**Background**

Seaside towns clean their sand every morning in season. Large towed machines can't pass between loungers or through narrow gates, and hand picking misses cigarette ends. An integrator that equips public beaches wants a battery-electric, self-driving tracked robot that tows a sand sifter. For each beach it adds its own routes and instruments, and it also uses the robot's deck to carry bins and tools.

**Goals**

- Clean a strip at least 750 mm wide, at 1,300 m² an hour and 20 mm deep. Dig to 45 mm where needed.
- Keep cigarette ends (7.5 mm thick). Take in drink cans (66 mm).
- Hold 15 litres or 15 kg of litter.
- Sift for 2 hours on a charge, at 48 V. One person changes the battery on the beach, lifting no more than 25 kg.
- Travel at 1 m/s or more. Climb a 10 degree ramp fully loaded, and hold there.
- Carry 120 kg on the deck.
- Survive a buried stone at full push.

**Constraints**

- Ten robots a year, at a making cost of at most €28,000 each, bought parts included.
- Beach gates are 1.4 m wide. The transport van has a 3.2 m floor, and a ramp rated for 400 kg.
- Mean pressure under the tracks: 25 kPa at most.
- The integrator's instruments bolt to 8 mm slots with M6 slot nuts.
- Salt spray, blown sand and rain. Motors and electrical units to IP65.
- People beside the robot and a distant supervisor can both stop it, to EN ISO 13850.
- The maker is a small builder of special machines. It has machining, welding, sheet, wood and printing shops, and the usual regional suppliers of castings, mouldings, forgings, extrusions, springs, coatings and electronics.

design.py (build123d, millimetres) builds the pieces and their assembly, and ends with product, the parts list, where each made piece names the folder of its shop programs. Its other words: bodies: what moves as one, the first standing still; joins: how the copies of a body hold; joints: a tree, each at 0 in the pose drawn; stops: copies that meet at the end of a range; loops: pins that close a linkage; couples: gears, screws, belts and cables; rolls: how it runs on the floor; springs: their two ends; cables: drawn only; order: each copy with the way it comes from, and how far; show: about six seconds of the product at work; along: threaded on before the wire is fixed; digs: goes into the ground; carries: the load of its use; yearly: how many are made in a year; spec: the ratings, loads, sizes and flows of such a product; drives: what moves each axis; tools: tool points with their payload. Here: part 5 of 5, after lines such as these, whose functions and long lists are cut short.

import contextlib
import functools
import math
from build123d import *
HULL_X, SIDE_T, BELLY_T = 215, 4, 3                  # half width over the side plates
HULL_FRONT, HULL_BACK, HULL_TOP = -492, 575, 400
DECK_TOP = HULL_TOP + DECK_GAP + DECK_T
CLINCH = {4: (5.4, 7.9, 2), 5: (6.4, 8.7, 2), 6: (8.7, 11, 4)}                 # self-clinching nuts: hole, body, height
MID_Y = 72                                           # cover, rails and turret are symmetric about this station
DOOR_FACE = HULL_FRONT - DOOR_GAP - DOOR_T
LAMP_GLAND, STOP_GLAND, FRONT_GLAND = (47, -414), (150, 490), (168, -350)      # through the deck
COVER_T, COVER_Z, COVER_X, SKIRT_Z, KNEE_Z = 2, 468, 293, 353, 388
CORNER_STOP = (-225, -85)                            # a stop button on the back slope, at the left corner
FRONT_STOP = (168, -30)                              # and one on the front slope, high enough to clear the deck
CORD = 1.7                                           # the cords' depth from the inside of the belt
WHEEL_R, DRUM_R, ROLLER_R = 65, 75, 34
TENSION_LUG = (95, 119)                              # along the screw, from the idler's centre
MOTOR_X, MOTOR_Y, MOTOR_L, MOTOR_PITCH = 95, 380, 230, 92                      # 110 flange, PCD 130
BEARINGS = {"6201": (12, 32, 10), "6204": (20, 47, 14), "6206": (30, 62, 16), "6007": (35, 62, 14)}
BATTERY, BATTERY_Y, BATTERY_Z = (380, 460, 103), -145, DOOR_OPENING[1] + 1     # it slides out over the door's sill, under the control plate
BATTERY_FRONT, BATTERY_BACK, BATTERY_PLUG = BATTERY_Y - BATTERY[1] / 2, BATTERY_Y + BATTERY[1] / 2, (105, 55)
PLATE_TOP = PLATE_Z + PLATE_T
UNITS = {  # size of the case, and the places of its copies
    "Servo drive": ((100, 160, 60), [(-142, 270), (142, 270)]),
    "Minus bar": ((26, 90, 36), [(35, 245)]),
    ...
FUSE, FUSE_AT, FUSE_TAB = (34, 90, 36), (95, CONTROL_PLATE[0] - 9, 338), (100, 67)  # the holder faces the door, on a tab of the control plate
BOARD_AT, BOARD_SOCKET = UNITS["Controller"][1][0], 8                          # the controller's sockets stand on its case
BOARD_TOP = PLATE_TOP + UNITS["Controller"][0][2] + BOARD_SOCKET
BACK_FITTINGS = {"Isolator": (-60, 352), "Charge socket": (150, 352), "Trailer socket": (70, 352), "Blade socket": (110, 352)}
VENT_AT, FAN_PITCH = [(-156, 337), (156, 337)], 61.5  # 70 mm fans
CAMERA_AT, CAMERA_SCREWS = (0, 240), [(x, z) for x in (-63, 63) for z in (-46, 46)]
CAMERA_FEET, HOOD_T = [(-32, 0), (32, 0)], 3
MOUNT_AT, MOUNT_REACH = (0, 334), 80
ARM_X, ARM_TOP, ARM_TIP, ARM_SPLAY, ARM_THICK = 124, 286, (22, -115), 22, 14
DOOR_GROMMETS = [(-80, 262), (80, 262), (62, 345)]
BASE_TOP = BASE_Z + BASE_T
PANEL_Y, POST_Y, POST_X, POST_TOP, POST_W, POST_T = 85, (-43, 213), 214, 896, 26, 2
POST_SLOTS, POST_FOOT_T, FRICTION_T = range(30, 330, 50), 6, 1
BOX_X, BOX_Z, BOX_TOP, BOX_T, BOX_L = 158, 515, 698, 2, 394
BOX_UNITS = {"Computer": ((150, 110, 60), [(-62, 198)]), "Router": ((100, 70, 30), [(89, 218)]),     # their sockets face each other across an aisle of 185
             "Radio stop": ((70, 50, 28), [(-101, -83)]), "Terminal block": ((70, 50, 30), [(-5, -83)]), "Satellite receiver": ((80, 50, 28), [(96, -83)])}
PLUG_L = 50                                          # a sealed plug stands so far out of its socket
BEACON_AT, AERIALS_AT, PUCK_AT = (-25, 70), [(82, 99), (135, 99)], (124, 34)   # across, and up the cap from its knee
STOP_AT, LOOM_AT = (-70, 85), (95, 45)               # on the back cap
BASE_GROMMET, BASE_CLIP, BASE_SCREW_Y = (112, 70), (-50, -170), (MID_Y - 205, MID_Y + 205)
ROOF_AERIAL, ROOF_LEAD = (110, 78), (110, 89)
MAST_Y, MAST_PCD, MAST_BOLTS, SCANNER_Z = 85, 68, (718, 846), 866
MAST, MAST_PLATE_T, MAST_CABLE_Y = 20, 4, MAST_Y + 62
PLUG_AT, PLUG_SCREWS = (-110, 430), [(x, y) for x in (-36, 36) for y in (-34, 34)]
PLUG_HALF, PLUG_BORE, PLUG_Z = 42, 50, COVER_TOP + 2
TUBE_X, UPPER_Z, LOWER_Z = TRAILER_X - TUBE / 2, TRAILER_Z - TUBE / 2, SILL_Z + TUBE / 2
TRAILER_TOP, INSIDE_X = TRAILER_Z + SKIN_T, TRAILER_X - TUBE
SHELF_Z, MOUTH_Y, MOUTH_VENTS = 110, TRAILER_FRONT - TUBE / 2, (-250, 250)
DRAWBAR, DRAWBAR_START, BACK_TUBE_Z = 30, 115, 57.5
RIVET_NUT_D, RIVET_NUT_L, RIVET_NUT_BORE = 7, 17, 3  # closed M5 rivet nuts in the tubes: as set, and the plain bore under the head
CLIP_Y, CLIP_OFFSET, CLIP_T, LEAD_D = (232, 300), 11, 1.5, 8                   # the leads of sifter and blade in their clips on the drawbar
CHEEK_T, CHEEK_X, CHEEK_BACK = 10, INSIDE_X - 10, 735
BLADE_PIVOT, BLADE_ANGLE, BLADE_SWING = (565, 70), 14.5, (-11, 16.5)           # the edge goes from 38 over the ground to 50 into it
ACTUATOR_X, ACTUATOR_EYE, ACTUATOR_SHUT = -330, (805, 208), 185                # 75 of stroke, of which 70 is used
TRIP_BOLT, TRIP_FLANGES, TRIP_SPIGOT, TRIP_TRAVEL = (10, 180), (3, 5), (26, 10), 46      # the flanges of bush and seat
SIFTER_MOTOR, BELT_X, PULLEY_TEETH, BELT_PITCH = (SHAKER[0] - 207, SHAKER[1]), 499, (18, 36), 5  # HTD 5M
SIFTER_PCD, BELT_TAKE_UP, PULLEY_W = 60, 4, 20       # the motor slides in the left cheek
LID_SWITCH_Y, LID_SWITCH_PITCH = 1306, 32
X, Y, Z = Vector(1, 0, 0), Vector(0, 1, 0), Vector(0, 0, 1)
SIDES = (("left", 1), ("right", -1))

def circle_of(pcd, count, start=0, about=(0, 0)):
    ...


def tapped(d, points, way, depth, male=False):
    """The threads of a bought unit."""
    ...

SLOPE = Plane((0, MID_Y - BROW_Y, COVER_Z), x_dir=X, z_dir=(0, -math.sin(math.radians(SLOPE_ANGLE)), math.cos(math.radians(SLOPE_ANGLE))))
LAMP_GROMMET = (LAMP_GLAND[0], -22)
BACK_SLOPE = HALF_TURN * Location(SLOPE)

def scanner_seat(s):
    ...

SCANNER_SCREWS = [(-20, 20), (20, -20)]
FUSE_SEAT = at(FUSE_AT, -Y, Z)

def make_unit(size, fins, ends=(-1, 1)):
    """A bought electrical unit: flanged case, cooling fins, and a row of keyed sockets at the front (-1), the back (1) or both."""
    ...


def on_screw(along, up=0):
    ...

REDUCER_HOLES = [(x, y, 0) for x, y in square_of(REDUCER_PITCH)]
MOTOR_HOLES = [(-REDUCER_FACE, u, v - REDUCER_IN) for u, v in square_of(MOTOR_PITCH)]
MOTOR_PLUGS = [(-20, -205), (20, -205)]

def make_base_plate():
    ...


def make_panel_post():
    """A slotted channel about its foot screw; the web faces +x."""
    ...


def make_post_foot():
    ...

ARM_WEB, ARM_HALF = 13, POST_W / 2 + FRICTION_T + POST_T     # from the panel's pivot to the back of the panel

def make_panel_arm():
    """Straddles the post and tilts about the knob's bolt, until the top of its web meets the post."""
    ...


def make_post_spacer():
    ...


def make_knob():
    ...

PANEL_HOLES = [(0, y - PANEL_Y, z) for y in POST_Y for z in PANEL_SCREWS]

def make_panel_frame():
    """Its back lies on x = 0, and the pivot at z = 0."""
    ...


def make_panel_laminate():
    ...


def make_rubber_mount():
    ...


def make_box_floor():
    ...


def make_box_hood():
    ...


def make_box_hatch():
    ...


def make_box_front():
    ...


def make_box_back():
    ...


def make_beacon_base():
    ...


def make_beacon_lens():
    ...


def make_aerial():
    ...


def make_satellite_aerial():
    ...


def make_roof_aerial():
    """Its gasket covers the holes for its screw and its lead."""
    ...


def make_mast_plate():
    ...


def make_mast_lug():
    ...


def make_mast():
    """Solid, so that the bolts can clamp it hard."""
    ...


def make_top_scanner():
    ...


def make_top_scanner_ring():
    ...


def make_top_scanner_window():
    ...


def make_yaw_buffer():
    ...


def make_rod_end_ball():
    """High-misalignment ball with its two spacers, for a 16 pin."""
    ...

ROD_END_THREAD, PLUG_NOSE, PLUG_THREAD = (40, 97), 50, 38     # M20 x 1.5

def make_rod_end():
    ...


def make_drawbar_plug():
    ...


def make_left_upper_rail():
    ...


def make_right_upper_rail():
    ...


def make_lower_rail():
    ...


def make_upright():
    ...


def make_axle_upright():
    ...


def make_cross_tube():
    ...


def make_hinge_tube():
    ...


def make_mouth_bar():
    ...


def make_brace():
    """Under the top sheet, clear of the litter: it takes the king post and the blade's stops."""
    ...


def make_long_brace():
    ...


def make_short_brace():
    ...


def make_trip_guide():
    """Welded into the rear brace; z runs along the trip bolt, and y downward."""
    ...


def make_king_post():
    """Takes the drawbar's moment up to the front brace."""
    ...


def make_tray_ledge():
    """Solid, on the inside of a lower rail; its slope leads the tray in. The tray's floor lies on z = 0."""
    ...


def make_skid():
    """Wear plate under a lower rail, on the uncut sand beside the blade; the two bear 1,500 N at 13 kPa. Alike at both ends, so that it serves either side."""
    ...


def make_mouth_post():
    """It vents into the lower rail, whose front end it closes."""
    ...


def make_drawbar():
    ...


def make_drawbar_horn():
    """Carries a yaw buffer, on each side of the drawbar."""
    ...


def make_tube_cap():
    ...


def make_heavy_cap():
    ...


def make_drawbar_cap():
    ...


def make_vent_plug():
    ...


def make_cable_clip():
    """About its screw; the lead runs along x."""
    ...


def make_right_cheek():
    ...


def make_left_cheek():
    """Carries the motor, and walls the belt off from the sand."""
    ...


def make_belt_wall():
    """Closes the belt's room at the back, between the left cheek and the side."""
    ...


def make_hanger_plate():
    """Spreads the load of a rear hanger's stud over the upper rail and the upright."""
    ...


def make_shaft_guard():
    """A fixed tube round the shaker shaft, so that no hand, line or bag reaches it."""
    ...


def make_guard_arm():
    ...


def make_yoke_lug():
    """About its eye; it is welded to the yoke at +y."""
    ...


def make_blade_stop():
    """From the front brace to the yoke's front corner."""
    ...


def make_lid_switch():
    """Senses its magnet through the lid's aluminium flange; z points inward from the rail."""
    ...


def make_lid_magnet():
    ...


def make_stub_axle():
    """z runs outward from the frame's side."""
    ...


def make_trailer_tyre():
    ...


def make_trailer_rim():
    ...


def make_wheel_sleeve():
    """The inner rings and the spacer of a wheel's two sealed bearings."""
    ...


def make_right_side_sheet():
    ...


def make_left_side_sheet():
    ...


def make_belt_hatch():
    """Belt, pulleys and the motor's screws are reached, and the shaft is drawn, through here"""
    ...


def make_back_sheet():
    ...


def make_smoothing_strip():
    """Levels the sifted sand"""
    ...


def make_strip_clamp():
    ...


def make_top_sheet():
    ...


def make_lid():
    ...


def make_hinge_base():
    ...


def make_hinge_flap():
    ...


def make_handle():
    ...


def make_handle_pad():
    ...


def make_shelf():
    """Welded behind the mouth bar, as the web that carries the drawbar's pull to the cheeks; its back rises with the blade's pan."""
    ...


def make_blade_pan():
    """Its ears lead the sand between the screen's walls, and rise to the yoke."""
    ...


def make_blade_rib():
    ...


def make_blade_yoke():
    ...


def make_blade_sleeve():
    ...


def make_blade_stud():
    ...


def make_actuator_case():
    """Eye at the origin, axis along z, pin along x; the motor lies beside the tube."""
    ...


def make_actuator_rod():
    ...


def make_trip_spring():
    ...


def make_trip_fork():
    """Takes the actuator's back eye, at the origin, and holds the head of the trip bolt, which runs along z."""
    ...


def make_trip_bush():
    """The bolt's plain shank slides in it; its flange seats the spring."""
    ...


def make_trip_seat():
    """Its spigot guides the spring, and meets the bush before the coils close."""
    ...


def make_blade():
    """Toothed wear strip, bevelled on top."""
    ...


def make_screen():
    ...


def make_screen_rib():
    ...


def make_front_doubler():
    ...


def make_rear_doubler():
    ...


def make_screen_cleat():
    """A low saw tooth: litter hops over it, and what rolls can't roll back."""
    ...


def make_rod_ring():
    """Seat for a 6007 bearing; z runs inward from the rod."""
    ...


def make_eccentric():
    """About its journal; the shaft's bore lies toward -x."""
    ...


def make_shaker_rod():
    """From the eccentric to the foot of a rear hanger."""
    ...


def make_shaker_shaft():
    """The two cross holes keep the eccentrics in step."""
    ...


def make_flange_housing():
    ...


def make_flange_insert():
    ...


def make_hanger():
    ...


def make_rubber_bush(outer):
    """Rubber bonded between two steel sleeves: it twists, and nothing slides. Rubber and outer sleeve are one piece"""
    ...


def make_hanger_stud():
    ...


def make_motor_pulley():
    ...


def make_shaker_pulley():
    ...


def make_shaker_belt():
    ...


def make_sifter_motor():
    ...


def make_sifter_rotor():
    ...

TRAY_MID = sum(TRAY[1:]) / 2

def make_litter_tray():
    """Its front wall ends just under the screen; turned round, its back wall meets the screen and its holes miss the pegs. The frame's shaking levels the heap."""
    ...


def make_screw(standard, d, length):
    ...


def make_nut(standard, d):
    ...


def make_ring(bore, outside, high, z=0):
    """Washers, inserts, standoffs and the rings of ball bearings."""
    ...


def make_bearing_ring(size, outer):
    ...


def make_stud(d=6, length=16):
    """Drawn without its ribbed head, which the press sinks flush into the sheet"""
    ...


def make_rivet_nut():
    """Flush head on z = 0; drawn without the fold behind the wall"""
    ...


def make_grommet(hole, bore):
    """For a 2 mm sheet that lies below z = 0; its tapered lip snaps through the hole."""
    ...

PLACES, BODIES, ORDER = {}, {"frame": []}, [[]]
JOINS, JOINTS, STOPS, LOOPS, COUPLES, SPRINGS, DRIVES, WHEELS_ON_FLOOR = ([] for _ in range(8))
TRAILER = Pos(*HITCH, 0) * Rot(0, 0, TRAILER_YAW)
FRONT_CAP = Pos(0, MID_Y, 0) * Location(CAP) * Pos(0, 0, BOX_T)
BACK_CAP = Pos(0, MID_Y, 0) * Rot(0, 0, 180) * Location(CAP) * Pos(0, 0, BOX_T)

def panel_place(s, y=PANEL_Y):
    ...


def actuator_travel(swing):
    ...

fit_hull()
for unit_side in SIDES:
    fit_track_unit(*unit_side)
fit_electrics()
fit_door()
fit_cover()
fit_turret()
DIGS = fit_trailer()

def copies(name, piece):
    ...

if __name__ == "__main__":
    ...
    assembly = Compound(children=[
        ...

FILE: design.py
        *copies("Base plate", make_base_plate()),  # Base plate
        *copies("Rubber mount", make_rubber_mount()),  # Rubber mount
        *copies("Post foot", make_post_foot()),  # Post foot
        *copies("Panel post", make_panel_post()),  # Panel post
        *copies("Box floor", make_box_floor()),  # Box floor
        *copies("Button screw M6x8", make_screw("ISO7380", 6, 8)),  # Button screw M6x8
        *copies("Large grommet", make_grommet(20, 15)),  # Large grommet
        *copies("Computer", make_unit(BOX_UNITS["Computer"][0], 14, [-1])),  # Computer
        *copies("Router", make_unit(BOX_UNITS["Router"][0], 0, [-1])),  # Router
        *copies("Satellite receiver", make_unit(BOX_UNITS["Satellite receiver"][0], 0, [1])),  # Satellite receiver
        *copies("Terminal block", make_unit(BOX_UNITS["Terminal block"][0], 0, [1])),  # Terminal block
        *copies("Radio stop", make_unit(BOX_UNITS["Radio stop"][0], 0, [1])),  # Radio stop
        *copies("Box hood", make_box_hood()),  # Box hood
        *copies("Box hatch", make_box_hatch()),  # Box hatch
        *copies("Roof aerial", make_roof_aerial()),  # Roof aerial
        *copies("Skirt screw M4x6", make_screw("ISO7380", 4, 6)),  # Skirt screw M4x6
        *copies("Mast plate", make_mast_plate()),  # Mast plate
        *copies("Mast lug", make_mast_lug()),  # Mast lug
        *copies("Mast", make_mast()),  # Mast
        *copies("Hex screw M8x40", make_screw("ISO4017", 8, 40)),  # Hex screw M8x40
        *copies("Top scanner", make_top_scanner()),  # Top scanner
        *copies("Top scanner ring", make_top_scanner_ring()),  # Top scanner ring
        *copies("Top scanner window", make_top_scanner_window()),  # Top scanner window
        *copies("Cap screw M4x10", make_screw("ISO4762", 4, 10)),  # Cap screw M4x10
        *copies("Box front", make_box_front()),  # Box front
        *copies("Beacon base", make_beacon_base()),  # Beacon base
        *copies("Beacon lens", make_beacon_lens()),  # Beacon lens
        *copies("Skirt screw M4x12", make_screw("ISO7380", 4, 12)),  # Skirt screw M4x12
        *copies("Aerial", make_aerial()),  # Aerial
        *copies("Satellite aerial", make_satellite_aerial()),  # Satellite aerial
        *copies("Box back", make_box_back()),  # Box back
        *copies("Post spacer", make_post_spacer()),  # Post spacer
        *copies("Panel frame", make_panel_frame()),  # Panel frame
        *copies("Panel laminate", make_panel_laminate()),  # Panel laminate
        *copies("Panel arm", make_panel_arm()),  # Panel arm
        *copies("Friction washer", make_ring(6.4, 18, FRICTION_T)),  # Friction washer
        *copies("Button screw M6x40", make_screw("ISO7380", 6, 40)),  # Button screw M6x40
        *copies("Knob", make_knob()),  # Knob
        *copies("Lower rail", make_lower_rail()),  # Lower rail
        *copies("Upright", make_upright()),  # Upright
        *copies("Axle upright", make_axle_upright()),  # Axle upright
        *copies("Stub axle", make_stub_axle()),  # Stub axle
        *copies("Left upper rail", make_left_upper_rail()),  # Left upper rail
        *copies("Hanger plate", make_hanger_plate()),  # Hanger plate
        *copies("Hanger stud", make_hanger_stud()),  # Hanger stud
        *copies("Left cheek", make_left_cheek()),  # Left cheek
        *copies("Blade stud", make_blade_stud()),  # Blade stud
        *copies("Belt wall", make_belt_wall()),  # Belt wall
        *copies("Tray ledge", make_tray_ledge()),  # Tray ledge
        *copies("Mouth post", make_mouth_post()),  # Mouth post
        *copies("Tube cap", make_tube_cap()),  # Tube cap
        *copies("Cross tube", make_cross_tube()),  # Cross tube
        *copies("Right upper rail", make_right_upper_rail()),  # Right upper rail
        *copies("Right cheek", make_right_cheek()),  # Right cheek
        *copies("Mouth bar", make_mouth_bar()),  # Mouth bar
        *copies("Heavy cap", make_heavy_cap()),  # Heavy cap
        *copies("Shelf", make_shelf()),  # Shelf
        *copies("Drawbar", make_drawbar()),  # Drawbar
        *copies("King post", make_king_post()),  # King post
        *copies("Drawbar plug", make_drawbar_plug()),  # Drawbar plug
        *copies("Drawbar cap", make_drawbar_cap()),  # Drawbar cap
        *copies("Drawbar horn", make_drawbar_horn()),  # Drawbar horn
        *copies("Brace", make_brace()),  # Brace
        *copies("Hinge tube", make_hinge_tube()),  # Hinge tube
        *copies("Shaft guard", make_shaft_guard()),  # Shaft guard
        *copies("Guard arm", make_guard_arm()),  # Guard arm
        *copies("Long brace", make_long_brace()),  # Long brace
        *copies("Trip guide", make_trip_guide()),  # Trip guide
        *copies("Short brace", make_short_brace()),  # Short brace
        *copies("Blade stop", make_blade_stop()),  # Blade stop
        *copies("Rivet nut", make_rivet_nut()),  # Rivet nut
        *copies("Vent plug", make_vent_plug()),  # Vent plug
        *copies("Cable clip", make_cable_clip()),  # Cable clip
        *copies("Yaw buffer", make_yaw_buffer()),  # Yaw buffer
        *copies("Cap screw M10x40", make_screw("ISO4762", 10, 40)),  # Cap screw M10x40
        *copies("Flange housing", make_flange_housing()),  # Flange housing
        *copies("Flange insert", make_flange_insert()),  # Flange insert
        *copies("Screen", make_screen()),  # Screen
        *copies("Screen rib", make_screen_rib()),  # Screen rib
        *copies("Screen cleat", make_screen_cleat()),  # Screen cleat
        *copies("Front doubler", make_front_doubler()),  # Front doubler
        *copies("Rear doubler", make_rear_doubler()),  # Rear doubler
        *copies("Hanger", make_hanger()),  # Hanger
        *copies("Rubber bush outer", make_rubber_bush(True)),  # Rubber bush outer
        *copies("Rubber bush inner", make_rubber_bush(False)),  # Rubber bush inner
        *copies("Button screw M8x35", make_screw("ISO7380", 8, 35)),  # Button screw M8x35
        *copies("Shaker rod", make_shaker_rod()),  # Shaker rod
        *copies("Rod ring", make_rod_ring()),  # Rod ring
        *copies("Bearing 6007 outer", make_bearing_ring("6007", True)),  # Bearing 6007 outer
        *copies("Bearing 6007 inner", make_bearing_ring("6007", False)),  # Bearing 6007 inner
        *copies("Eccentric", make_eccentric()),  # Eccentric
        *copies("Cap screw M5x25", make_screw("ISO4762", 5, 25)),  # Cap screw M5x25
        *copies("Axle washer", make_ring(8.4, 24, 2)),  # Axle washer
        *copies("Button screw M8x55", make_screw("ISO7380", 8, 55)),  # Button screw M8x55
        *copies("Blade pan", make_blade_pan()),  # Blade pan
        *copies("Blade rib", make_blade_rib()),  # Blade rib
        *copies("Blade yoke", make_blade_yoke()),  # Blade yoke
        *copies("Yoke lug", make_yoke_lug()),  # Yoke lug
        *copies("Blade", make_blade()),  # Blade
        *copies("Blade sleeve", make_blade_sleeve()),  # Blade sleeve
        *copies("Button screw M8x25", make_screw("ISO7380", 8, 25)),  # Button screw M8x25
        *copies("Trip bush", make_trip_bush()),  # Trip bush
        *copies("Trip spring", make_trip_spring()),  # Trip spring
        *copies("Trip seat", make_trip_seat()),  # Trip seat
        *copies("Trip fork", make_trip_fork()),  # Trip fork
        *copies("Trip bolt", make_screw("ISO4017", *TRIP_BOLT)),  # Trip bolt
        *copies("Lock nut M10", make_nut("ISO10511", 10)),  # Lock nut M10
        *copies("Actuator case", make_actuator_case()),  # Actuator case
        *copies("Actuator rod", make_actuator_rod()),  # Actuator rod
        *copies("Cap screw M8x35", make_screw("ISO4762", 8, 35)),  # Cap screw M8x35
        *copies("Shaker shaft", make_shaker_shaft()),  # Shaker shaft
        *copies("Spring pin", make_ring(3.6, 6, 40)),  # Spring pin
        *copies("Sifter motor", make_sifter_motor()),  # Sifter motor
        *copies("Sifter rotor", make_sifter_rotor()),  # Sifter rotor
        *copies("Button screw M6x20", make_screw("ISO7380", 6, 20)),  # Button screw M6x20
        *copies("Shaker pulley", make_shaker_pulley()),  # Shaker pulley
        *copies("Motor pulley", make_motor_pulley()),  # Motor pulley
        *copies("Set screw M6x12", make_screw("ISO4026", 6, 12)),  # Set screw M6x12
        *copies("Set screw M4x6", make_screw("ISO4026", 4, 6)),  # Set screw M4x6
        *copies("Shaker belt", make_shaker_belt()),  # Shaker belt
        *copies("Rod end", make_rod_end()),  # Rod end
        *copies("Rod end ball", make_rod_end_ball()),  # Rod end ball
        *copies("Thin nut M20", make_nut("ISO4035", 20)),  # Thin nut M20
        *copies("Skid", make_skid()),  # Skid
        *copies("Sunk screw M5x16", make_screw("ISO10642", 5, 16)),  # Sunk screw M5x16
        *copies("Cap screw M5x10", make_screw("ISO4762", 5, 10)),  # Cap screw M5x10
        *copies("Lid switch", make_lid_switch()),  # Lid switch
        *copies("Litter tray", make_litter_tray()),  # Litter tray
        *copies("Handle", make_handle()),  # Handle
        *copies("Button screw M6x10", make_screw("ISO7380", 6, 10)),  # Button screw M6x10
        *copies("Top sheet", make_top_sheet()),  # Top sheet
        *copies("Handle pad", make_handle_pad()),  # Handle pad
        *copies("Cap screw M6x16", make_screw("ISO4762", 6, 16)),  # Cap screw M6x16
        *copies("Left side sheet", make_left_side_sheet()),  # Left side sheet
        *copies("Belt hatch", make_belt_hatch()),  # Belt hatch
        *copies("Trailer tyre", make_trailer_tyre()),  # Trailer tyre
        *copies("Trailer rim", make_trailer_rim()),  # Trailer rim
        *copies("Wheel sleeve", make_wheel_sleeve()),  # Wheel sleeve
        *copies("Right side sheet", make_right_side_sheet()),  # Right side sheet
        *copies("Back sheet", make_back_sheet()),  # Back sheet
        *copies("Smoothing strip", make_smoothing_strip()),  # Smoothing strip
        *copies("Strip clamp", make_strip_clamp()),  # Strip clamp
        *copies("Lid", make_lid()),  # Lid
        *copies("Magnet stud", make_stud(4, 18)),  # Magnet stud
        *copies("Lid magnet", make_lid_magnet()),  # Lid magnet
        *copies("Hinge base", make_hinge_base()),  # Hinge base
        *copies("Hinge flap", make_hinge_flap()),  # Hinge flap
        *copies("Lock nut M5", make_nut("ISO10511", 5)),  # Lock nut M5
        *copies("Hex screw M16x100", make_screw("ISO4017", 16, 100)),  # Hex screw M16x100
        *copies("Lock nut M16", make_nut("ISO10511", 16)),  # Lock nut M16
    ])

# ======================================================================== Pieces
STEEL, STRONG, SHEET_ALU, ALU, STAINLESS = "mild steel S235", "structural steel S355", "aluminium 5052-H32", "aluminium 6061-T6", "stainless steel 304"
WHITE, BLACK = "white paint", "black paint"
MADE = {  # material and finish: pieces
    (STEEL, WHITE): ["Belly", "Left hull side", "Right hull side", "Battery tray", "Battery strap", "Front ear", "Bearer", "Track guard", "Lower rail", "Left upper rail", "Right upper rail",
                     "Upright", "Axle upright", "Cross tube", "Hinge tube", "Mouth post", "Left cheek", "Right cheek", "Belt wall", "Hanger plate", "Tray ledge", "Shaft guard", "Guard arm", "Tube cap"],
    (STEEL, BLACK): ["Cover bracket", "Outer beam", "Guard pad", "Wheel cap", "Mast plate", "Handle"],
    (STEEL, "zinc steel"): ["Hitch backing"],
    (STRONG, BLACK): ["Track frame", "Stop pin", "Sprocket", "Sprocket hub", "Hitch plate", "Hitch jaw", "Yaw stop", "Mast lug"],
    (STRONG, WHITE): ["Door", "Panel post", "Post foot", "Mouth bar", "Brace", "Drawbar", "Drawbar plug", "Stub axle", "Hanger stud", "Blade pan", "Blade rib",
                      "Shelf", "King post", "Blade stud", "Blade yoke", "Yoke lug", "Blade stop", "Long brace", "Short brace", "Trip guide", "Drawbar horn", "Heavy cap", "Drawbar cap"],
    ("stainless steel 316", BLACK): ["Pivot pin", "Idler stud", "Roller axle"],
    ("stainless steel 316", "stainless steel"): ["Tie pin"],
    ("alloy steel 42CrMo4", "blackened steel"): ["Drive shaft"],
    ("wear steel 450 HB", WHITE): ["Blade"],
    ("stainless steel 303", "stainless steel"): ["Wheel axle", "Pin sleeve", "Shaker shaft", "Eccentric", "Blade sleeve", "Roller spacer"],
    (STAINLESS, "stainless steel"): ["Screen", "Screen rib", "Screen cleat", "Front doubler", "Rear doubler", "Skid", "Litter tray", "Lamp bracket", "Strip clamp"],
    (SHEET_ALU, WHITE): ["Cover", "Front left facet", "Front right facet", "Rear left facet", "Rear right facet", "Box floor", "Box hood", "Box front", "Box back",
                         "Top sheet", "Left side sheet", "Right side sheet", "Belt hatch", "Back sheet", "Lid", "Handle pad"],
    (SHEET_ALU, BLACK): ["Box hatch"],
    (SHEET_ALU, "aluminium"): ["Deck", "Power plate", "Control plate", "Base plate", "Panel arm"],
    (ALU, "black anodised aluminium"): ["Suspension arm", "Idler carrier", "Tension block", "Wheel hub", "Drive housing", "Carrier roller", "Sprocket drum", "Mast", "Shaker rod", "Rod ring", "Hanger", "Trip fork", "Trip seat"],
    ("aluminium 6063-T6", "aluminium"): ["Rail", "Post spacer"],
    ("acetal (POM)", "black plastic"): ["Road wheel", "Arm bush", "Trip bush"],
    ("ASA", "white plastic"): ["Vent hood", "Camera hood"],
    ("ASA", "black plastic"): ["Left scanner arm", "Right scanner arm"],
    ("rubber EPDM", "black rubber"): ["Smoothing strip"],
    ("TPU", "black rubber"): ["Stop sleeve"],
    ("foam", "black rubber"): ["Deck seal", "Door seal", "Battery pad"],      # soft closed-cell EPDM; door seal and pad are self-adhesive
}
SERVO = "brushless servo motor 48 V 1800 W 5.7 N m 3000 rpm, IP65, spring brake, Hall sensors and encoder"
REDUCER = "right-angle planetary reducer 20:1, 120 frame, 62 pilot, 25 keyed hollow shaft"
SHOCK = "coil-over shock absorber 165 x 55, chrome-silicon spring 24 N/mm preloaded to 720 N"
SIFTER = "brushless motor 24 V 250 W 1.6 N m 1500 rpm, IP65"
ACTUATOR = "linear actuator 24 V 70 W 2000 N, 75 stroke, 8 mm/s, self-locking, with limit switches, position sensor and CAN drive, IP66"
RUBBER_BUSH = "bonded rubber bush 8 x 22 x 15/17, steel sleeves"
TOP_SCANNER, FRONT_SCANNER = "360 degree laser scanner 12 V 10 W IP65, 106 square", "2D laser scanner 12 V 4 W IP65, 50 square"
SOLAR = "solar panel 18 V 20 W, 515 x 270"
LAMP, BEACON, WHEEL = "LED work lamp 12 V 48 W IP67", "LED beacon 12 V 5 W IP65", "foam-filled wheel 210 x 45 with two sealed 20 mm ball bearings"
HINGE, ROD_END, FLANGE_UNIT = "friction hinge 80 x 54, 9 N m", "sealed high-misalignment rod end M20x1.5, heat-treated, with spacers for a 16 pin", "flange bearing unit UCFL204, sealed, with set screws"
PANEL_THREAD = lambda low, male: [{"male": male, "d": 22, "pitch": 1, "from": [0, 0, 5 * (not male)], "to": [0, 0, low]}]
BOUGHT = {  # name: what it is, finish, material, grams, threads
    "Track": ("corded rubber track 150 x 69 x 35", "black rubber", "rubber NR", 9000),
    "Motor stator": (SERVO, BLACK, "aluminium", 6200), "Motor rotor": (SERVO, "steel", "steel", 2000),
    "Reducer case": (REDUCER, "aluminium", "aluminium", 5200, tapped(8, REDUCER_HOLES, -Z, 17) + tapped(8, MOTOR_HOLES, X, 17)),
    "Reducer output": (REDUCER, "steel", "steel", 1800), "Reducer input": (REDUCER, "steel", "steel", 200),
    "Shaft seal": ("double-lip shaft seal 30 x 52 x 7 NBR", "black rubber", "rubber NBR", 15), "Circlip": ("circlip DIN 472 62 x 2", "blackened steel", "spring steel", 11),
    "Key": ("parallel key DIN 6885 A 8 x 7 x 36", "steel", "steel", 15),
    "Shock body": (SHOCK, BLACK, "aluminium", 170), "Shock rod": (SHOCK, "chrome", "steel", 110), "Suspension spring": (SHOCK, BLACK, "spring steel", 245),
    "Shock bush": (SHOCK, "steel", "steel", 12),
    "Large washer M6": ("washer DIN 9021 M6", "stainless steel", "stainless steel", 3), "Axle washer": ("washer DIN 9021 M8", "stainless steel", "stainless steel", 6),
    "Battery": ("LiFePO4 battery 48 V 50 Ah, with 100 A protection board and thermistor, IP65", "dark blue plastic", "plastic", 24400),
    "Servo drive": ("servo drive 48 V 50 A (100 A peak), CAN, two-channel safe torque off, brake output, IP65", "dark grey paint", "aluminium", 1100),
    "Main fuse": ("MEGA fuse 100 A 58 V in a sealed holder, with branch fuses of 25 A and 5 A", "black plastic", "plastic", 160), "Minus bar": ("bus bar 150 A in an IP65 case", "black plastic", "plastic", 180),
    "Contactor": ("sealed contactor box 48 V 150 A with precharge, mirror contact, 12 V coil with diode, and four outputs on self-resetting breakers", "black plastic", "plastic", 650),
    "Sifter converter": ("DC-DC converter 48 V to 24 V 480 W IP67", "aluminium", "aluminium", 550), "Logic converter": ("DC-DC converter 48 V to 12 V 180 W IP67", "aluminium", "aluminium", 400),
    "Sifter drive": ("brushless motor drive 24 V 20 A with current sensing, CAN, safe torque off, a current-limited 24 V output, IP65", BLACK, "aluminium", 330), "Solar charger": ("step-up solar charge controller 48 V 100 W IP67", "blue paint", "aluminium", 400),
    "Safety relay": ("two-channel safety relay 12 V with four outputs, feedback and reset inputs, in an IP65 case", "yellow plastic", "plastic", 220), "Radio stop": ("radio stop and remote control receiver 868 MHz 12 V IP65, two contacts and CAN", "grey plastic", "plastic", 110),
    "Controller": ("controller board 12 V 15 A with CAN and switched outputs, in an IP65 case with nine sealed sockets", BLACK, "aluminium", 300),
    "Sensor hub": ("Ethernet switch and USB hub 12 V 8 W IP65", BLACK, "aluminium", 240), "Computer": ("fanless vision computer 12 V 25 W IP65", BLACK, "aluminium", 1300),
    "Terminal block": ("fused terminal block, 24 poles, in an IP65 case", "grey plastic", "plastic", 110),
    "Router": ("LTE router 12 V 5 W IP65", "dark grey paint", "aluminium", 280), "Satellite receiver": ("RTK satellite receiver with inertial sensor 12 V 2 W IP65", "red paint", "aluminium", 130),
    "Isolator": ("battery isolator switch 48 V 150 A IP67, 22 mm panel", "red plastic", "plastic", 120, PANEL_THREAD(-20, True)),
    "Charge socket": ("keyed charging socket 58 V 20 A IP67 with cap", "black plastic", "plastic", 40, PANEL_THREAD(-20, True)),
    "Trailer socket": ("keyed plug and socket 24 V 20 A IP67, 8 poles", "black plastic", "plastic", 50, PANEL_THREAD(-20, True)),
    "Blade socket": ("keyed plug and socket 24 V 5 A IP67, 7 poles", "black plastic", "plastic", 50, PANEL_THREAD(-20, True)),
    "Actuator case": (ACTUATOR, BLACK, "aluminium", 850), "Actuator rod": (ACTUATOR, "stainless steel", "stainless steel", 200),
    "Trip spring": ("compression spring 5.5 x 38 x 140, 10 active coils, 26.4 N/mm, chrome-silicon, ends ground, powder coated", BLACK, "spring steel", 225),
    "Trip bolt": ("hexagon bolt ISO 4014 M10 x 180, A4, with a plain shank", "stainless steel", "stainless steel 316", 122, tapped(10, [(0, 0, 32 - TRIP_BOLT[1])], -Z, 32, True)),
    "Lid switch": ("coded magnetic safety switch 24 V IP67, two channels, surely on within 10 and off beyond 22", "yellow plastic", "plastic", 30),
    "Lid magnet": ("coded magnet for that safety switch, IP67", "yellow plastic", "plastic", 18),
    "Rubber bush outer": (RUBBER_BUSH, "black rubber", "steel and rubber", 12), "Rubber bush inner": (RUBBER_BUSH, "zinc steel", "steel", 14),
    "Stop button": ("latching emergency stop button 22 mm IP65, two contacts", "red plastic", "plastic", 60, PANEL_THREAD(-20, True)),
    "Panel nut": ("panel nut M22x1", "black plastic", "plastic", 4, PANEL_THREAD(0, False)),
    "Fan": ("fan 70 x 25 12 V 2 W IP68 with filter", "black plastic", "plastic", 80), "Latch": ("toggle latch, stainless", "dark grey paint", "stainless steel", 60),
    "Grommet": ("sealing grommet for a 12 hole and a 5 cable", "black rubber", "rubber EPDM", 1), "Large grommet": ("grommet for a 20 hole", "black rubber", "rubber EPDM", 2),
    "Front camera": ("wide-angle camera 12 V 3 W IP67", "black plastic", "plastic", 150, tapped(4, [(x, y, 0) for x, y in CAMERA_FEET], Z, 8)),
    "Camera mount": ("jointed camera mount with 1/4-20 stud", "black plastic", "plastic", 260, tapped(6, [(0, 0, 0)], Z, 12) + tapped(6.35, [(0, -8, MOUNT_REACH + 12)], Y, 6, True)),
    "Depth camera": ("stereo depth camera 90 x 25 x 25, USB 5 V 3 W IP65", "dark grey paint", "aluminium", 75, tapped(6.35, [(0, 0, 0)], Y, 8)),
    "Front scanner": (FRONT_SCANNER, "#8fa3ab paint", "aluminium", 100, tapped(3, [(x, y, 0) for x, y in SCANNER_SCREWS], -Z, 8)), "Front scanner window": (FRONT_SCANNER, "black plastic", "plastic", 30),
    "Work lamp": (LAMP, BLACK, "aluminium", 420), "Lamp lens": (LAMP, "#dfeaf5 plastic", "PC", 40),
    "Deck plug": ("hood and male insert of a keyed heavy-duty connector IP65, 24 poles with Ethernet, screw locking", "#7d8ea3 paint", "aluminium", 420),
    "Deck socket": ("surface housing with gasket and female insert for that connector", "#7d8ea3 paint", "aluminium", 450,
                    tapped(4, [(x, y, 0) for x, y in PLUG_SCREWS], Z, 10) + tapped(4, [(x, y, PLUG_Z - DECK_TOP) for x, y in PLUG_SCREWS], -Z, 10)),
    "Friction washer": ("friction lining washer 6.4 x 18 x 1", "black plastic", "bakelite", 0.3), "Cable clip": ("P-clip for an 8 cable, M5", "black plastic", "plastic", 0.9),
    "Spring pin": ("spring pin ISO 8752 6 x 40", "stainless steel", "stainless steel", 5.5),
    "Stud": ("self-clinching stud M6 x 16, flush head, for 4 mm sheet", "zinc steel", "steel", 3.5, tapped(6, [(0, 0, SIDE_T)], Z, 12, True)),
    "Slot nut": ("slot nut M6 for an 8 slot", "zinc steel", "steel", 12, tapped(6, [(0, 0, -1)], -Z, 9.5)),
    "Rubber mount": ("rubber mount 20 x 12, M6 stud and socket", "black rubber", "steel and rubber", 14, tapped(6, [(0, 0, 0)], -Z, 10, True) + tapped(6, [(0, 0, BOX_Z - BASE_TOP)], -Z, 8)),
    "Panel frame": (SOLAR, BLACK, "aluminium", 600, tapped(5, PANEL_HOLES, X, 10)), "Panel laminate": (SOLAR, "#16161c paint", "glass", 1100),
    "Knob": ("star knob M6", "black plastic", "plastic", 10, tapped(6, [(0, 0, 0)], Z, 12)),
    "Rivet nut": ("knurled rivet nut M5, closed end, flush head, for a 7 hole", "stainless steel", "stainless steel", 2.6, tapped(5, [(0, 0, -RIVET_NUT_BORE)], -Z, RIVET_NUT_L - 2 - RIVET_NUT_BORE)),
    "Vent plug": ("blanking plug for a 6 hole in a 3 wall", "black rubber", "rubber EPDM", 0.3),
    "Beacon base": (BEACON, "black plastic", "plastic", 160), "Beacon lens": (BEACON, "#f25c12 plastic", "PC", 70),
    "Aerial": ("stub aerial 700 to 2700 MHz", "black plastic", "plastic", 35, tapped(4, [(0, 0, 0)], Z, 8)), "Satellite aerial": ("active GNSS patch aerial", "black plastic", "plastic", 60, tapped(4, [(0, 0, 0)], Z, 8)),
    "Roof aerial": ("puck aerial 2.4 GHz for wireless LAN, with gasket", "black plastic", "plastic", 20, tapped(4, [(0, 0, 0)], Z, 8)),
    "Top scanner": (TOP_SCANNER, BLACK, "aluminium", 700, tapped(4, [(x, y, 0) for x, y in circle_of(MAST_PCD, 4, 45)], Z, 9)),
    "Top scanner ring": (TOP_SCANNER, "#19b5ac plastic", "plastic", 40), "Top scanner window": (TOP_SCANNER, "#9c1230 plastic", "acrylic", 40),
    "Yaw buffer": ("rubber buffer 60 x 30, 70 Shore, stainless plate with an M10 socket", "black rubber", "rubber NR", 160, tapped(10, [(0, 0, 0)], Z, 12)),
    "Rod end": (ROD_END, "zinc steel", "steel", 290, tapped(20, [(0, ROD_END_THREAD[0], 0)], Y, ROD_END_THREAD[1] - ROD_END_THREAD[0], True)), "Rod end ball": (ROD_END, "steel", "steel", 130),
    "Trailer tyre": (WHEEL, "black rubber", "rubber NR", 650), "Trailer rim": (WHEEL, "aluminium", "aluminium", 260), "Wheel sleeve": (WHEEL, "steel", "steel", 100),
    "Hinge base": (HINGE, "black plastic", "zinc", 60), "Hinge flap": (HINGE, "black plastic", "zinc", 50),
    "Flange housing": (FLANGE_UNIT, "dark grey paint", "cast iron", 380), "Flange insert": (FLANGE_UNIT, "steel", "steel", 80),
    "Sifter motor": (SIFTER, BLACK, "aluminium", 1500, tapped(6, [(x, y, 0) for x, y in circle_of(SIFTER_PCD, 4, 45)], -Z, 12)), "Sifter rotor": (SIFTER, "steel", "steel", 600),
    "Motor pulley": ("flanged timing pulley HTD 18-5M-15, bore 10", "aluminium", "aluminium", 27, tapped(4, [(-13, 0, 0)], X, 8)),
    "Shaker pulley": ("timing pulley HTD 36-5M-15, bore 20", "aluminium", "aluminium", 110, tapped(6, [(-26, 0, 0)], X, 16)),
    "Shaker belt": ("toothed belt HTD 550-5M-15", "black rubber", "rubber CR", 30),
    **{f"Bearing {size} {ring}": (f"sealed ball bearing {size}-2RS, {' x '.join(map(str, BEARINGS[size]))}", "steel", "steel", grams)
       for size, masses in (("6201", (26, 11)), ("6204", (76, 34)), ("6206", (140, 60)), ("6007", (105, 50))) for ring, grams in zip(("outer", "inner"), masses)},
}
STANDARD = {"Cap screw": "ISO4762", "Button screw": "ISO7380", "Skirt screw": "ISO7380", "Sunk screw": "ISO10642", "Hex screw": "ISO4017", "Set screw": "ISO4026", "Lock nut": "ISO10511", "Nut": "ISO4032"}
STOCK = {"Gland nut": "ISO4035 M16x1.5", "Thin nut M20": "ISO4035 M20x1.5", "Cable gland": "GLAND M16", "Insert M4": "INSERT M4x8", "Housing O-ring": "ORING 82x2.5", "Washer M10": "ISO7089 M10",
         "Deck standoff": "STANDOFF M5x6", "Short standoff": "STANDOFF M5x5", **{f"Clinch nut M{d}": f"CLINCH M{d}" for d in CLINCH},
         "Pivot O-ring": "ORING 20x2", "Magnet stud": "STUD M4x18", "Washer M5": "ISO7089 M5"}
PIECES = {name: {"folder": name.lower().replace(" ", "_"), "material": material, "finish": finish} for (material, finish), names in MADE.items() for name in names}
PIECES["Tension block"]["threads"] = tapped(10, [(*on_screw(TENSION_LUG[0]), 0)], Vector(on_screw(1)), TENSION_LUG[1] - TENSION_LUG[0])
PIECES["Drawbar plug"]["threads"] = tapped(20, [(0, 0, -PLUG_NOSE)], Z, PLUG_THREAD)
PIECES |= {name: dict(zip(("bought", "finish", "material", "grams", "threads"), facts)) for name, facts in BOUGHT.items()}
PIECES |= {name: {"bought": size} for name, size in STOCK.items()}
PIECES |= {name: {"bought": f"{STANDARD[kind]} {size}", "finish": "blackened steel" if kind == "Skirt screw" else "stainless steel", "material": "stainless steel 316"}
           for name in PLACES for kind, _, size in [name.rpartition(" ")] if kind in STANDARD}

# ======================================================================== Cables
# 48 V: battery (100 A) > main fuse 100 A, behind the door > isolator > contactor box, on 16 mm2; return by the minus bar.
#   Behind its contacts: two servo drives (42 A, 100 A peak; 60 A breakers) and the sifter converter (15 A). Ahead of them: the logic converter (10 A).
# 24 V, 20 A: sifter converter > sifter drive > trailer socket > sifter motor (13 A, with its Hall leads).
#   The drive's current-limited output and CAN > blade socket > blade actuator (3 A, with its own drive). The same lead brings the lid switch to the sifter drive's safe torque off.
# 12 V, 15 A: logic converter > safety relay and controller > lamp (4 A), fans, sensor hub, and the loom to the turret.
# Each track motor: one cable for its phases (6 mm2) and its brake, one for its encoder, both from its drive. All three drives take CAN from the controller.
# Stop: the three buttons and the radio stop, in series on two channels > safety relay > the contactor's coil, and the safe torque off of both servo drives, which also closes the brakes.
#   The contactor's mirror contact comes back in the coil's lead, so a welded contact bars the reset. The radio stop lies in the turret, on one of the two aerials; it gives the reset, and drives the robot over CAN.
# Solar, 18 V, 2 A: panels > terminal block > loom > solar charger > a branch of the main fuse; the charge socket has another. Both return by the minus bar.
# Front scanners and cameras hang on the sensor hub, whose Ethernet joins the loom; top scanner, router (with a stub and the roof aerial) and satellite receiver on the computer; the beacon on the terminal block.
# Leads to door and deck have service loops, those of lamp and the cover's two buttons have plugs under the cover, and those in the trailer are tied to its frame
CABLES = []
RED, DARK = "red rubber", "black rubber"
BOARD_PLUGS = {"supply": (34, 31), "left drive": (12, 31), "right drive": (-6, 31), "loom": (-30, 31), "lamp": (36, -31), "left fan": (18, -31), "right fan": (4, -31), "safety": (-14, -31), "hub": (-32, -31)}


def in_trailer(*p):
    return list((TRAILER * Pos(*p)).position)


def lead(d, finish, *corners, rides={}):
    """A cable through corners, each rounded to 3.4 diameters. rides: bodies, and the corners that move with each."""
    p, through = [Vector(c) for c in corners], []
    ways = [(b - a).normalized() for a, b in zip(p, p[1:])]
    for k, point in enumerate(p):
        before, after = ways[max(k - 1, 0)], ways[min(k, len(ways) - 1)]
        back = 3.4 * d * math.tan(math.radians(before.get_angle(after)) / 2) if (before - after).length > 1e-6 else 0
        for q, way in ((point - before * back, before), (point + after * back, after))[:1 + (back > 0)]:
            through.append([next((body for body, own in rides.items() if k in own), "frame"), [round(v, 2) for v in q], [round(v, 4) for v in way]])
    CABLES.append({"d": d, "finish": finish, "through": through})


def socket(name, end, x=0, out=28, k=0):
    """A unit's socket at its front (-1) or back (1), and a point straight out from it."""
    size, places = (UNITS | BOX_UNITS)[name]
    mouth = Vector(places[k][0] + x, places[k][1] + end * (size[1] / 2 + 8), (PLATE_TOP if name in UNITS else BOX_Z + BOX_T) + 16)
    return [mouth, mouth + Y * (end * out)]


def fuse_socket(s, up, out):
    """A socket of the fuse holder at its left (1) or right (-1) end, and a point straight out from it."""
    mouth = (FUSE_SEAT * Pos(up, -s * (FUSE[1] / 2 + 8), 16)).position
    return [mouth, mouth + X * (s * out)]


def board_plug(name, z):
    x, y = BOARD_AT[0] + BOARD_PLUGS[name][0], BOARD_AT[1] + BOARD_PLUGS[name][1]
    return [(x, y, BOARD_TOP), (x, y, z)]


def into(points):
    return points[::-1]


def wire_power():
    pole, (px, pz), (ix, iz), high = BATTERY_FRONT - 16, BATTERY_PLUG, BACK_FITTINGS["Isolator"], FUSE_AT[2]
    plus, minus = ([(px + x, pole, BATTERY_Z + pz), (px + x, pole - 34, BATTERY_Z + pz)] for x in (18, -18))
    lead(9, RED, *plus, (186, pole - 40, 300), *into(fuse_socket(1, 0, 38)))
    lead(9, DARK, *minus, (px - 18, pole - 34, 312), (32, pole - 10, 312), (32, 60, 312), *into(socket("Minus bar", -1, out=52)))
    lead(9, RED, *fuse_socket(-1, 0, 32), (10, 100, high), (ix - 5, 400, iz), (ix - 5, HULL_BACK - 34, iz))
    lead(9, RED, (ix + 5, HULL_BACK - 34, iz), (ix + 5, 516, iz), *into(socket("Contactor", 1, -12, 25)))
    for k, s in enumerate((-1, 1)):
        lead(6, RED, *socket("Contactor", -1, 12 * s, 39), (70 * s, 322, 319), (62 * s, 150, 319), *into(socket("Servo drive", -1, -36 * s, 32, k)))
        lead(6, DARK, *socket("Minus bar", -1, 6 * s, 60), *into(socket("Servo drive", -1, -22 * s, 50, k)))
        plug = MOTOR_Y + MOTOR_PLUGS[0][1] - 14
        lead(12.5, "orange rubber", (s * (MOTOR_X + 20), plug, 266), (s * (MOTOR_X + 20), 112, 266), *into(socket("Servo drive", -1, 39.5 * s, 70, k)))
        lead(6, "green rubber", (s * (MOTOR_X - 20), plug, 266), (s * (MOTOR_X - 20), 126, 266), *into(socket("Servo drive", -1, 4 * s, 56, k)))
        lead(5, "violet rubber", *board_plug(("right drive", "left drive")[k], 376), (s * 142, 382, 376), *into(socket("Servo drive", 1, 0, 24, k)))
    lead(5, RED, *socket("Contactor", 1, 12, 84), *into(socket("Sifter converter", 1, 22, 25)))
    lead(5, DARK, *socket("Minus bar", 1, 5, 72), *into(socket("Sifter converter", -1, 22, 45)))
    lead(6, DARK, *socket("Sifter converter", -1, -28), (-170, 397, 384), (170, 397, 384), *into(socket("Sifter drive", -1, 28)))
    lead(7, DARK, *socket("Sifter drive", -1, -32), (BACK_FITTINGS["Trailer socket"][0], 397, iz), (BACK_FITTINGS["Trailer socket"][0], HULL_BACK - 24, iz))
    lead(4, "violet rubber", *socket("Servo drive", 1, 14, 10, 1), *into(socket("Sifter drive", -1, 14, 10)))
    cx = BACK_FITTINGS["Charge socket"][0]
    lead(5, RED, (cx - 4, HULL_BACK - 24, iz), (cx - 4, 376, iz), (10, 372, iz), (10, 170, 328), (21, 100, 328), *into(fuse_socket(-1, -10, 21)))
    lead(5, DARK, (cx + 4, HULL_BACK - 24, iz), (cx + 4, 368, iz), (30, 362, iz), *into(socket("Minus bar", 1, -5)))
    lead(4, RED, *socket("Contactor", -1, 42, 24), (54, 330, 350), (54, 140, 350), *into(socket("Logic converter", 1, -20, 45)))
    lead(4, DARK, *socket("Minus bar", -1, -7, 76), *into(socket("Logic converter", 1, 20, 60)))
    lead(4, RED, *socket("Solar charger", -1, 10, 22), (-1, -57, 326), (-1, -300, 326), *into(fuse_socket(-1, 10, 43)))
    lead(4, DARK, *socket("Solar charger", 1, 30, 30), *into(socket("Minus bar", -1, 7, 100)))
    bx = BACK_FITTINGS["Blade socket"][0]
    lead(5, DARK, *socket("Sifter drive", -1, -14, 40), (bx, 385, iz), (bx, HULL_BACK - 24, iz))

def wire_trailer():
    z, (eye_y, eye_z), side = SHELF_Z + DRAWBAR + CLIP_T + LEAD_D / 2, ACTUATOR_EYE, 8 - CHEEK_X
    sifter = [(-CLIP_OFFSET, 110, 215), (-CLIP_OFFSET, 185, z), (-CLIP_OFFSET, 345, z), (-230, 362, 150), (-360, 362, 118), (-455, 362, 185), (-455, SIFTER_MOTOR[0], 185), (-120, SIFTER_MOTOR[0], 138),
              (120, SIFTER_MOTOR[0], 138), (250, *SIFTER_MOTOR), (CHEEK_X - 130, *SIFTER_MOTOR)]
    blade = [(CLIP_OFFSET, 110, 215), (CLIP_OFFSET, 185, z), (CLIP_OFFSET, 290, z), (45, 350, 150), (45, 425, 160), (side, 425, 160), (side, 520, 218), (side, eye_y - 85, 218), (ACTUATOR_X - 60, eye_y - 32, eye_z),
             (ACTUATOR_X - 19, eye_y - 32, eye_z)]   # it comes from the front, and goes slack as the blade trips
    for name, colour, towed, own in (("Trailer socket", "green rubber", sifter, 0), ("Blade socket", DARK, blade, 2)):
        (x, high), last = BACK_FITTINGS[name], 3 + len(towed)
        lead(LEAD_D, colour, (x, HULL_BACK + 26, high), (x, 690, high), (x - 10, 750, 310), *(in_trailer(*p) for p in towed), rides={"hitch": range(3, last - own), "blade actuator": range(last - own, last)})
    lid = [(ACTUATOR_X - 19, eye_y - 22, eye_z), (ACTUATOR_X - 60, eye_y - 22, eye_z), (side - 5, eye_y - 75, 200), (side - 5, eye_y, 192), (side - 5, 1070, 192), (3 - INSIDE_X, 1130, UPPER_Z),
           (3 - INSIDE_X, LID_SWITCH_Y - 25, UPPER_Z)]
    lead(4, "yellow rubber", *(in_trailer(*p) for p in lid), rides={"blade actuator": range(2), "hitch": range(2, len(lid))})


def wire_controls():
    lead(6, DARK, *socket("Logic converter", -1, -30, 24), (60, -59, 352), *into(board_plug("supply", 352)))
    lead(4, DARK, *socket("Logic converter", -1, 20), *into(socket("Safety relay", 1, 20, 20)))
    for k, s in enumerate((-1, 1)):
        lead(4, "yellow rubber", *socket("Safety relay", -1, 16 + 10 * s, 24 + 8 * k), (s * 196, -200, 384), (s * 196, 384, 384), *into(socket("Servo drive", 1, 34 * s, 26, k)))
    block_end, (gx, gy) = BACK_SLOPE * Pos(*CORNER_STOP, COVER_T - 32), STOP_GLAND
    lead(5, "yellow rubber", (block_end * Pos(11, 0, 0)).position, (block_end * Pos(50, 0, 0)).position, (gx, 585, 432), (gx, gy, 456), (gx, gy, 368), (184, 440, 368), (184, -66, 368), *into(socket("Safety relay", 1, 38, 26)))
    front_end, (fx, fy) = Location(SLOPE) * Pos(*FRONT_STOP, COVER_T - 32), FRONT_GLAND
    lead(5, "yellow rubber", (front_end * Pos(0, 11, 0)).position, (front_end * Pos(0, 44, 0)).position, (fx, fy, 452), (fx, fy, 368), *into(socket("Safety relay", -1, 38, 26)))
    lead(4, DARK, *socket("Safety relay", -1, -30, 24), (60, -192, 345), *into(board_plug("safety", 345)))
    lead(4, "yellow rubber", *socket("Safety relay", 1, -30, 16), (100, -76, 356), (0, 130, 356), (0, 320, 356), *into(socket("Contactor", -1, 0, 30)))
    lead(5, DARK, *socket("Sensor hub", 1, 18, 20), (-92, -212, 356), *into(board_plug("hub", 356)))
    (px, py), (ax, ay), top = PLUG_AT, LAMP_GLAND, DECK_TOP + 30
    lead(9, "grey rubber", *board_plug("loom", 362), (-72, 100, 362), (-72, 340, 362), (px, py, 362), (px, py, top))
    for d, (dx, dy), start in ((4, (-9, 11), socket("Solar charger", -1, -20, 18) + [(-150, -53, 372)]), (4, (14, 0), socket("Safety relay", 1, 0, 18) + [(130, -74, 372)]),
                               (5, (-13, -7), socket("Sensor hub", 1, -20, 20) + [(-130, -212, 378)])):
        lead(d, DARK, *start, (px + dx, py + dy, start[-1][2]), (px + dx, py + dy, top))
    through = SLOPE.from_local_coords(LAMP_GROMMET)
    lead(5, DARK, *board_plug("lamp", 360), (ax, ay, 360), through - SLOPE.z_dir * ((ay - through.Y) / -SLOPE.z_dir.Y), through + SLOPE.z_dir * 42)
    for (side, s), (x, z) in zip(SIDES, VENT_AT[::-1]):
        lead(3, DARK, *board_plug(side + " fan", 350), (s * 20 - 32, -410, 358), (s * 90, -440, 350), (s * 90, -480, z), (x - s * 35, -480, z))
        seat = Pos(s * ARM_X, DOOR_FACE, ARM_TOP) * scanner_seat(s)
        gx, gz = DOOR_GROMMETS[s > 0]
        lead(5, DARK, (seat * Pos(0, 25, -32)).position, (seat * Pos(0, 46, -32)).position, (gx, DOOR_FACE - 40, gz), (gx, -455, gz), *into(socket("Sensor hub", -1, -15 + 20 * s, 80)))
    lead(5, DARK, (CAMERA_AT[0], DOOR_FACE, CAMERA_AT[1]), (CAMERA_AT[0], -430, CAMERA_AT[1]), *into(socket("Sensor hub", -1, 20, 90)))
    (gx, gz), y = DOOR_GROMMETS[2], DOOR_FACE - MOUNT_REACH - 12
    lead(5, DARK, (45, y, MOUNT_AT[1] + 4.5), (gx, y, MOUNT_AT[1] + 4.5), (gx, DOOR_FACE - 30, gz), (gx, -420, gz), *into(socket("Sensor hub", -1, 36, 60)))


def wire_turret():
    front = lambda x, y, z: (FRONT_CAP * Pos(x, y, z)).position
    back = lambda place, z: (BACK_CAP * Pos(*place, z)).position
    plug = lambda name, x, bend=16: socket(name, 1 if BOX_UNITS[name][1][0][1] < MID_Y else -1, x, PLUG_L + bend)
    over = lambda points, z: [(points[1].X, points[1].Y, z), *into(points)]
    px, py, low = *PLUG_AT, BASE_TOP + 1.8
    lead(9.5, "#7d8ea3 rubber", (px, py + 92, PLUG_Z + 30), (px, py + 215, PLUG_Z + 18), (px, py + 165, 562), (px + 15, py - 10, 621), back(LOOM_AT, 50), back(LOOM_AT, -60),
         (-95, 170, 630), *over(plug("Terminal block", 0, 34), 630))
    lead(4, "yellow rubber", back(STOP_AT, -40), back(STOP_AT, -70), *over(plug("Terminal block", 10), 650))
    lead(5, DARK, *plug("Terminal block", -10), *into(plug("Computer", 38)))
    lead(4, DARK, *plug("Computer", 64), *into(plug("Router", -35, 56)))
    lead(4, DARK, *plug("Computer", 52, 32), *into(plug("Satellite receiver", -22, 53)))
    lead(5, "yellow rubber", *plug("Radio stop", 20, 20), *into(plug("Terminal block", -27, 20)))
    lead(5, DARK, (0, MAST_Y + 52, SCANNER_Z + 34), (0, MAST_Y + 90, SCANNER_Z + 34), (0, MAST_Y + 90, 800), (0, MAST_CABLE_Y, 750), (0, MAST_CABLE_Y, 660), *over(plug("Computer", 0, 20), 610))
    lead(2.5, DARK, (*ROOF_LEAD, BOX_TOP), (*ROOF_LEAD, 660), *over(plug("Router", 0, 10), 630))
    under = [[(x, y - 70, low), (x, y, low), (x, y, 580 + 6 * k)] for k, (x, y) in enumerate(circle_of(8, 6, 0, BASE_GROMMET))]
    bundle = [[(60, y, z), (-85, y, z), (-85, y + 60, low)] for y, z in circle_of(4.4, 4, 0, (BASE_CLIP[1] + CLIP_OFFSET, BASE_TOP + CLIP_T + LEAD_D / 2))]
    lead(3, DARK, front(BEACON_AT[0] + 30, BEACON_AT[1] - 32, 16), front(BEACON_AT[0] + 50, BEACON_AT[1] - 54, 16), front(90, -15, 30), *bundle[0], *under[0], *over(plug("Terminal block", 29, 12), 580))
    for (x, y), way, path, end in zip(AERIALS_AT, bundle[1:3], under[1:3], (plug("Router", 30, 10), plug("Radio stop", -15, 10))):
        lead(2.5, DARK, front(x, y - 14, 3), front(x + 6, y - 45, 24), front(x + 10, -10, 24), *way, *path, *over(end, path[-1][2]))
    lead(2.5, DARK, front(PUCK_AT[0], PUCK_AT[1] - 23, 6), front(PUCK_AT[0] - 2, -8, 12), *bundle[3], *under[3], *over(plug("Satellite receiver", 20, 10), under[3][-1][2]))
    for (side, s), path in zip(SIDES, under[4:]):
        panel = lambda x, y, z: (panel_place(s) * Pos(ARM_WEB + x, s * y, z)).position
        lead(3, "#5a1a1a rubber", panel(4, -30, -230), panel(4, -60, -230), panel(4, -60, -70), panel(-22, -70, -30), (s * 180, PANEL_Y - 100, 850), (s * 180, PANEL_Y - 100, 640),
             (s * 180, -70, 600), (s * 180, -150, 530), (s * 170, -172, low), (s * 105, -145, low), *path, *over(plug("Terminal block", 2 + 20 * s, 12), path[-1][2]), rides={side + " panel": range(4)})


wire_power()
wire_trailer()
wire_controls()
wire_turret()

SHOW_RUN, LEVEL = 500, {"hitch.tilt": 0, "hitch.lean": 0, "blade trip": 0}
SHOW_TURN = math.degrees(SHOW_RUN / (DRUM_R + CORD))

product = {
    "name": "Tracked beach cleaning robot with towed sifter",
    "yearly": 10,
    "pieces": PIECES,
    "bodies": BODIES,
    "joins": JOINS,
    "joints": JOINTS,
    "stops": STOPS,
    "loops": LOOPS,
    "couples": COUPLES,
    "springs": SPRINGS,
    "drives": DRIVES,
    "rolls": {"along": [0, -1, 0], "wheels": WHEELS_ON_FLOOR},
    "tools": [{"on": "Litter tray-1", "at": in_trailer(0, TRAY_MID, 75), "payload_kg": 15}],
    "carries": [{"on": ["Rail-1", "Rail-2"], "newtons": 1200}, {"on": ["Litter tray-1"], "newtons": 150}],
    "spec": {"grams": 280000,
             "ip": 65,                               # of motors and electrical units; the vented and drained hull and the turret box keep out only rain and sand
             "volts": 48, "watts": 4000, "run_hours": 2,     # rated power; sifting 20 deep at 0.5 m/s draws about 1,100 W from 2,400 Wh
             "loads": [{"on": "Blade-1", "newtons": 2200, "way": [0, 1, 0]}, {"on": "Screen-1", "newtons": 450}]},     # the tracks' full grip against a buried stone; 10 kg of sand at 4.5 g
    "cables": CABLES,
    "digs": DIGS,
    "order": ORDER[0],
    "show": [{"move": {"blade lift": actuator_travel(BLADE_SWING[1]), **LEVEL}, "light": True, "seconds": 0.9},
             {"move": {"roll": SHOW_RUN, "left track": SHOW_TURN, "right track": SHOW_TURN, "shaker": 720, "hitch.turn": 0, **LEVEL}, "seconds": 2.2, "steady": True},
             {"move": {"blade lift": actuator_travel(BLADE_SWING[0]), "shaker": 1080, **LEVEL}, "seconds": 1.1, "steady": True},
             {"move": {"left track": SHOW_TURN - 90, "right track": SHOW_TURN + 90, "hitch.turn": -20, **LEVEL}, "seconds": 1.2, "steady": True},
             {"move": {"lid": 100, **LEVEL}, "seconds": 1}],
}
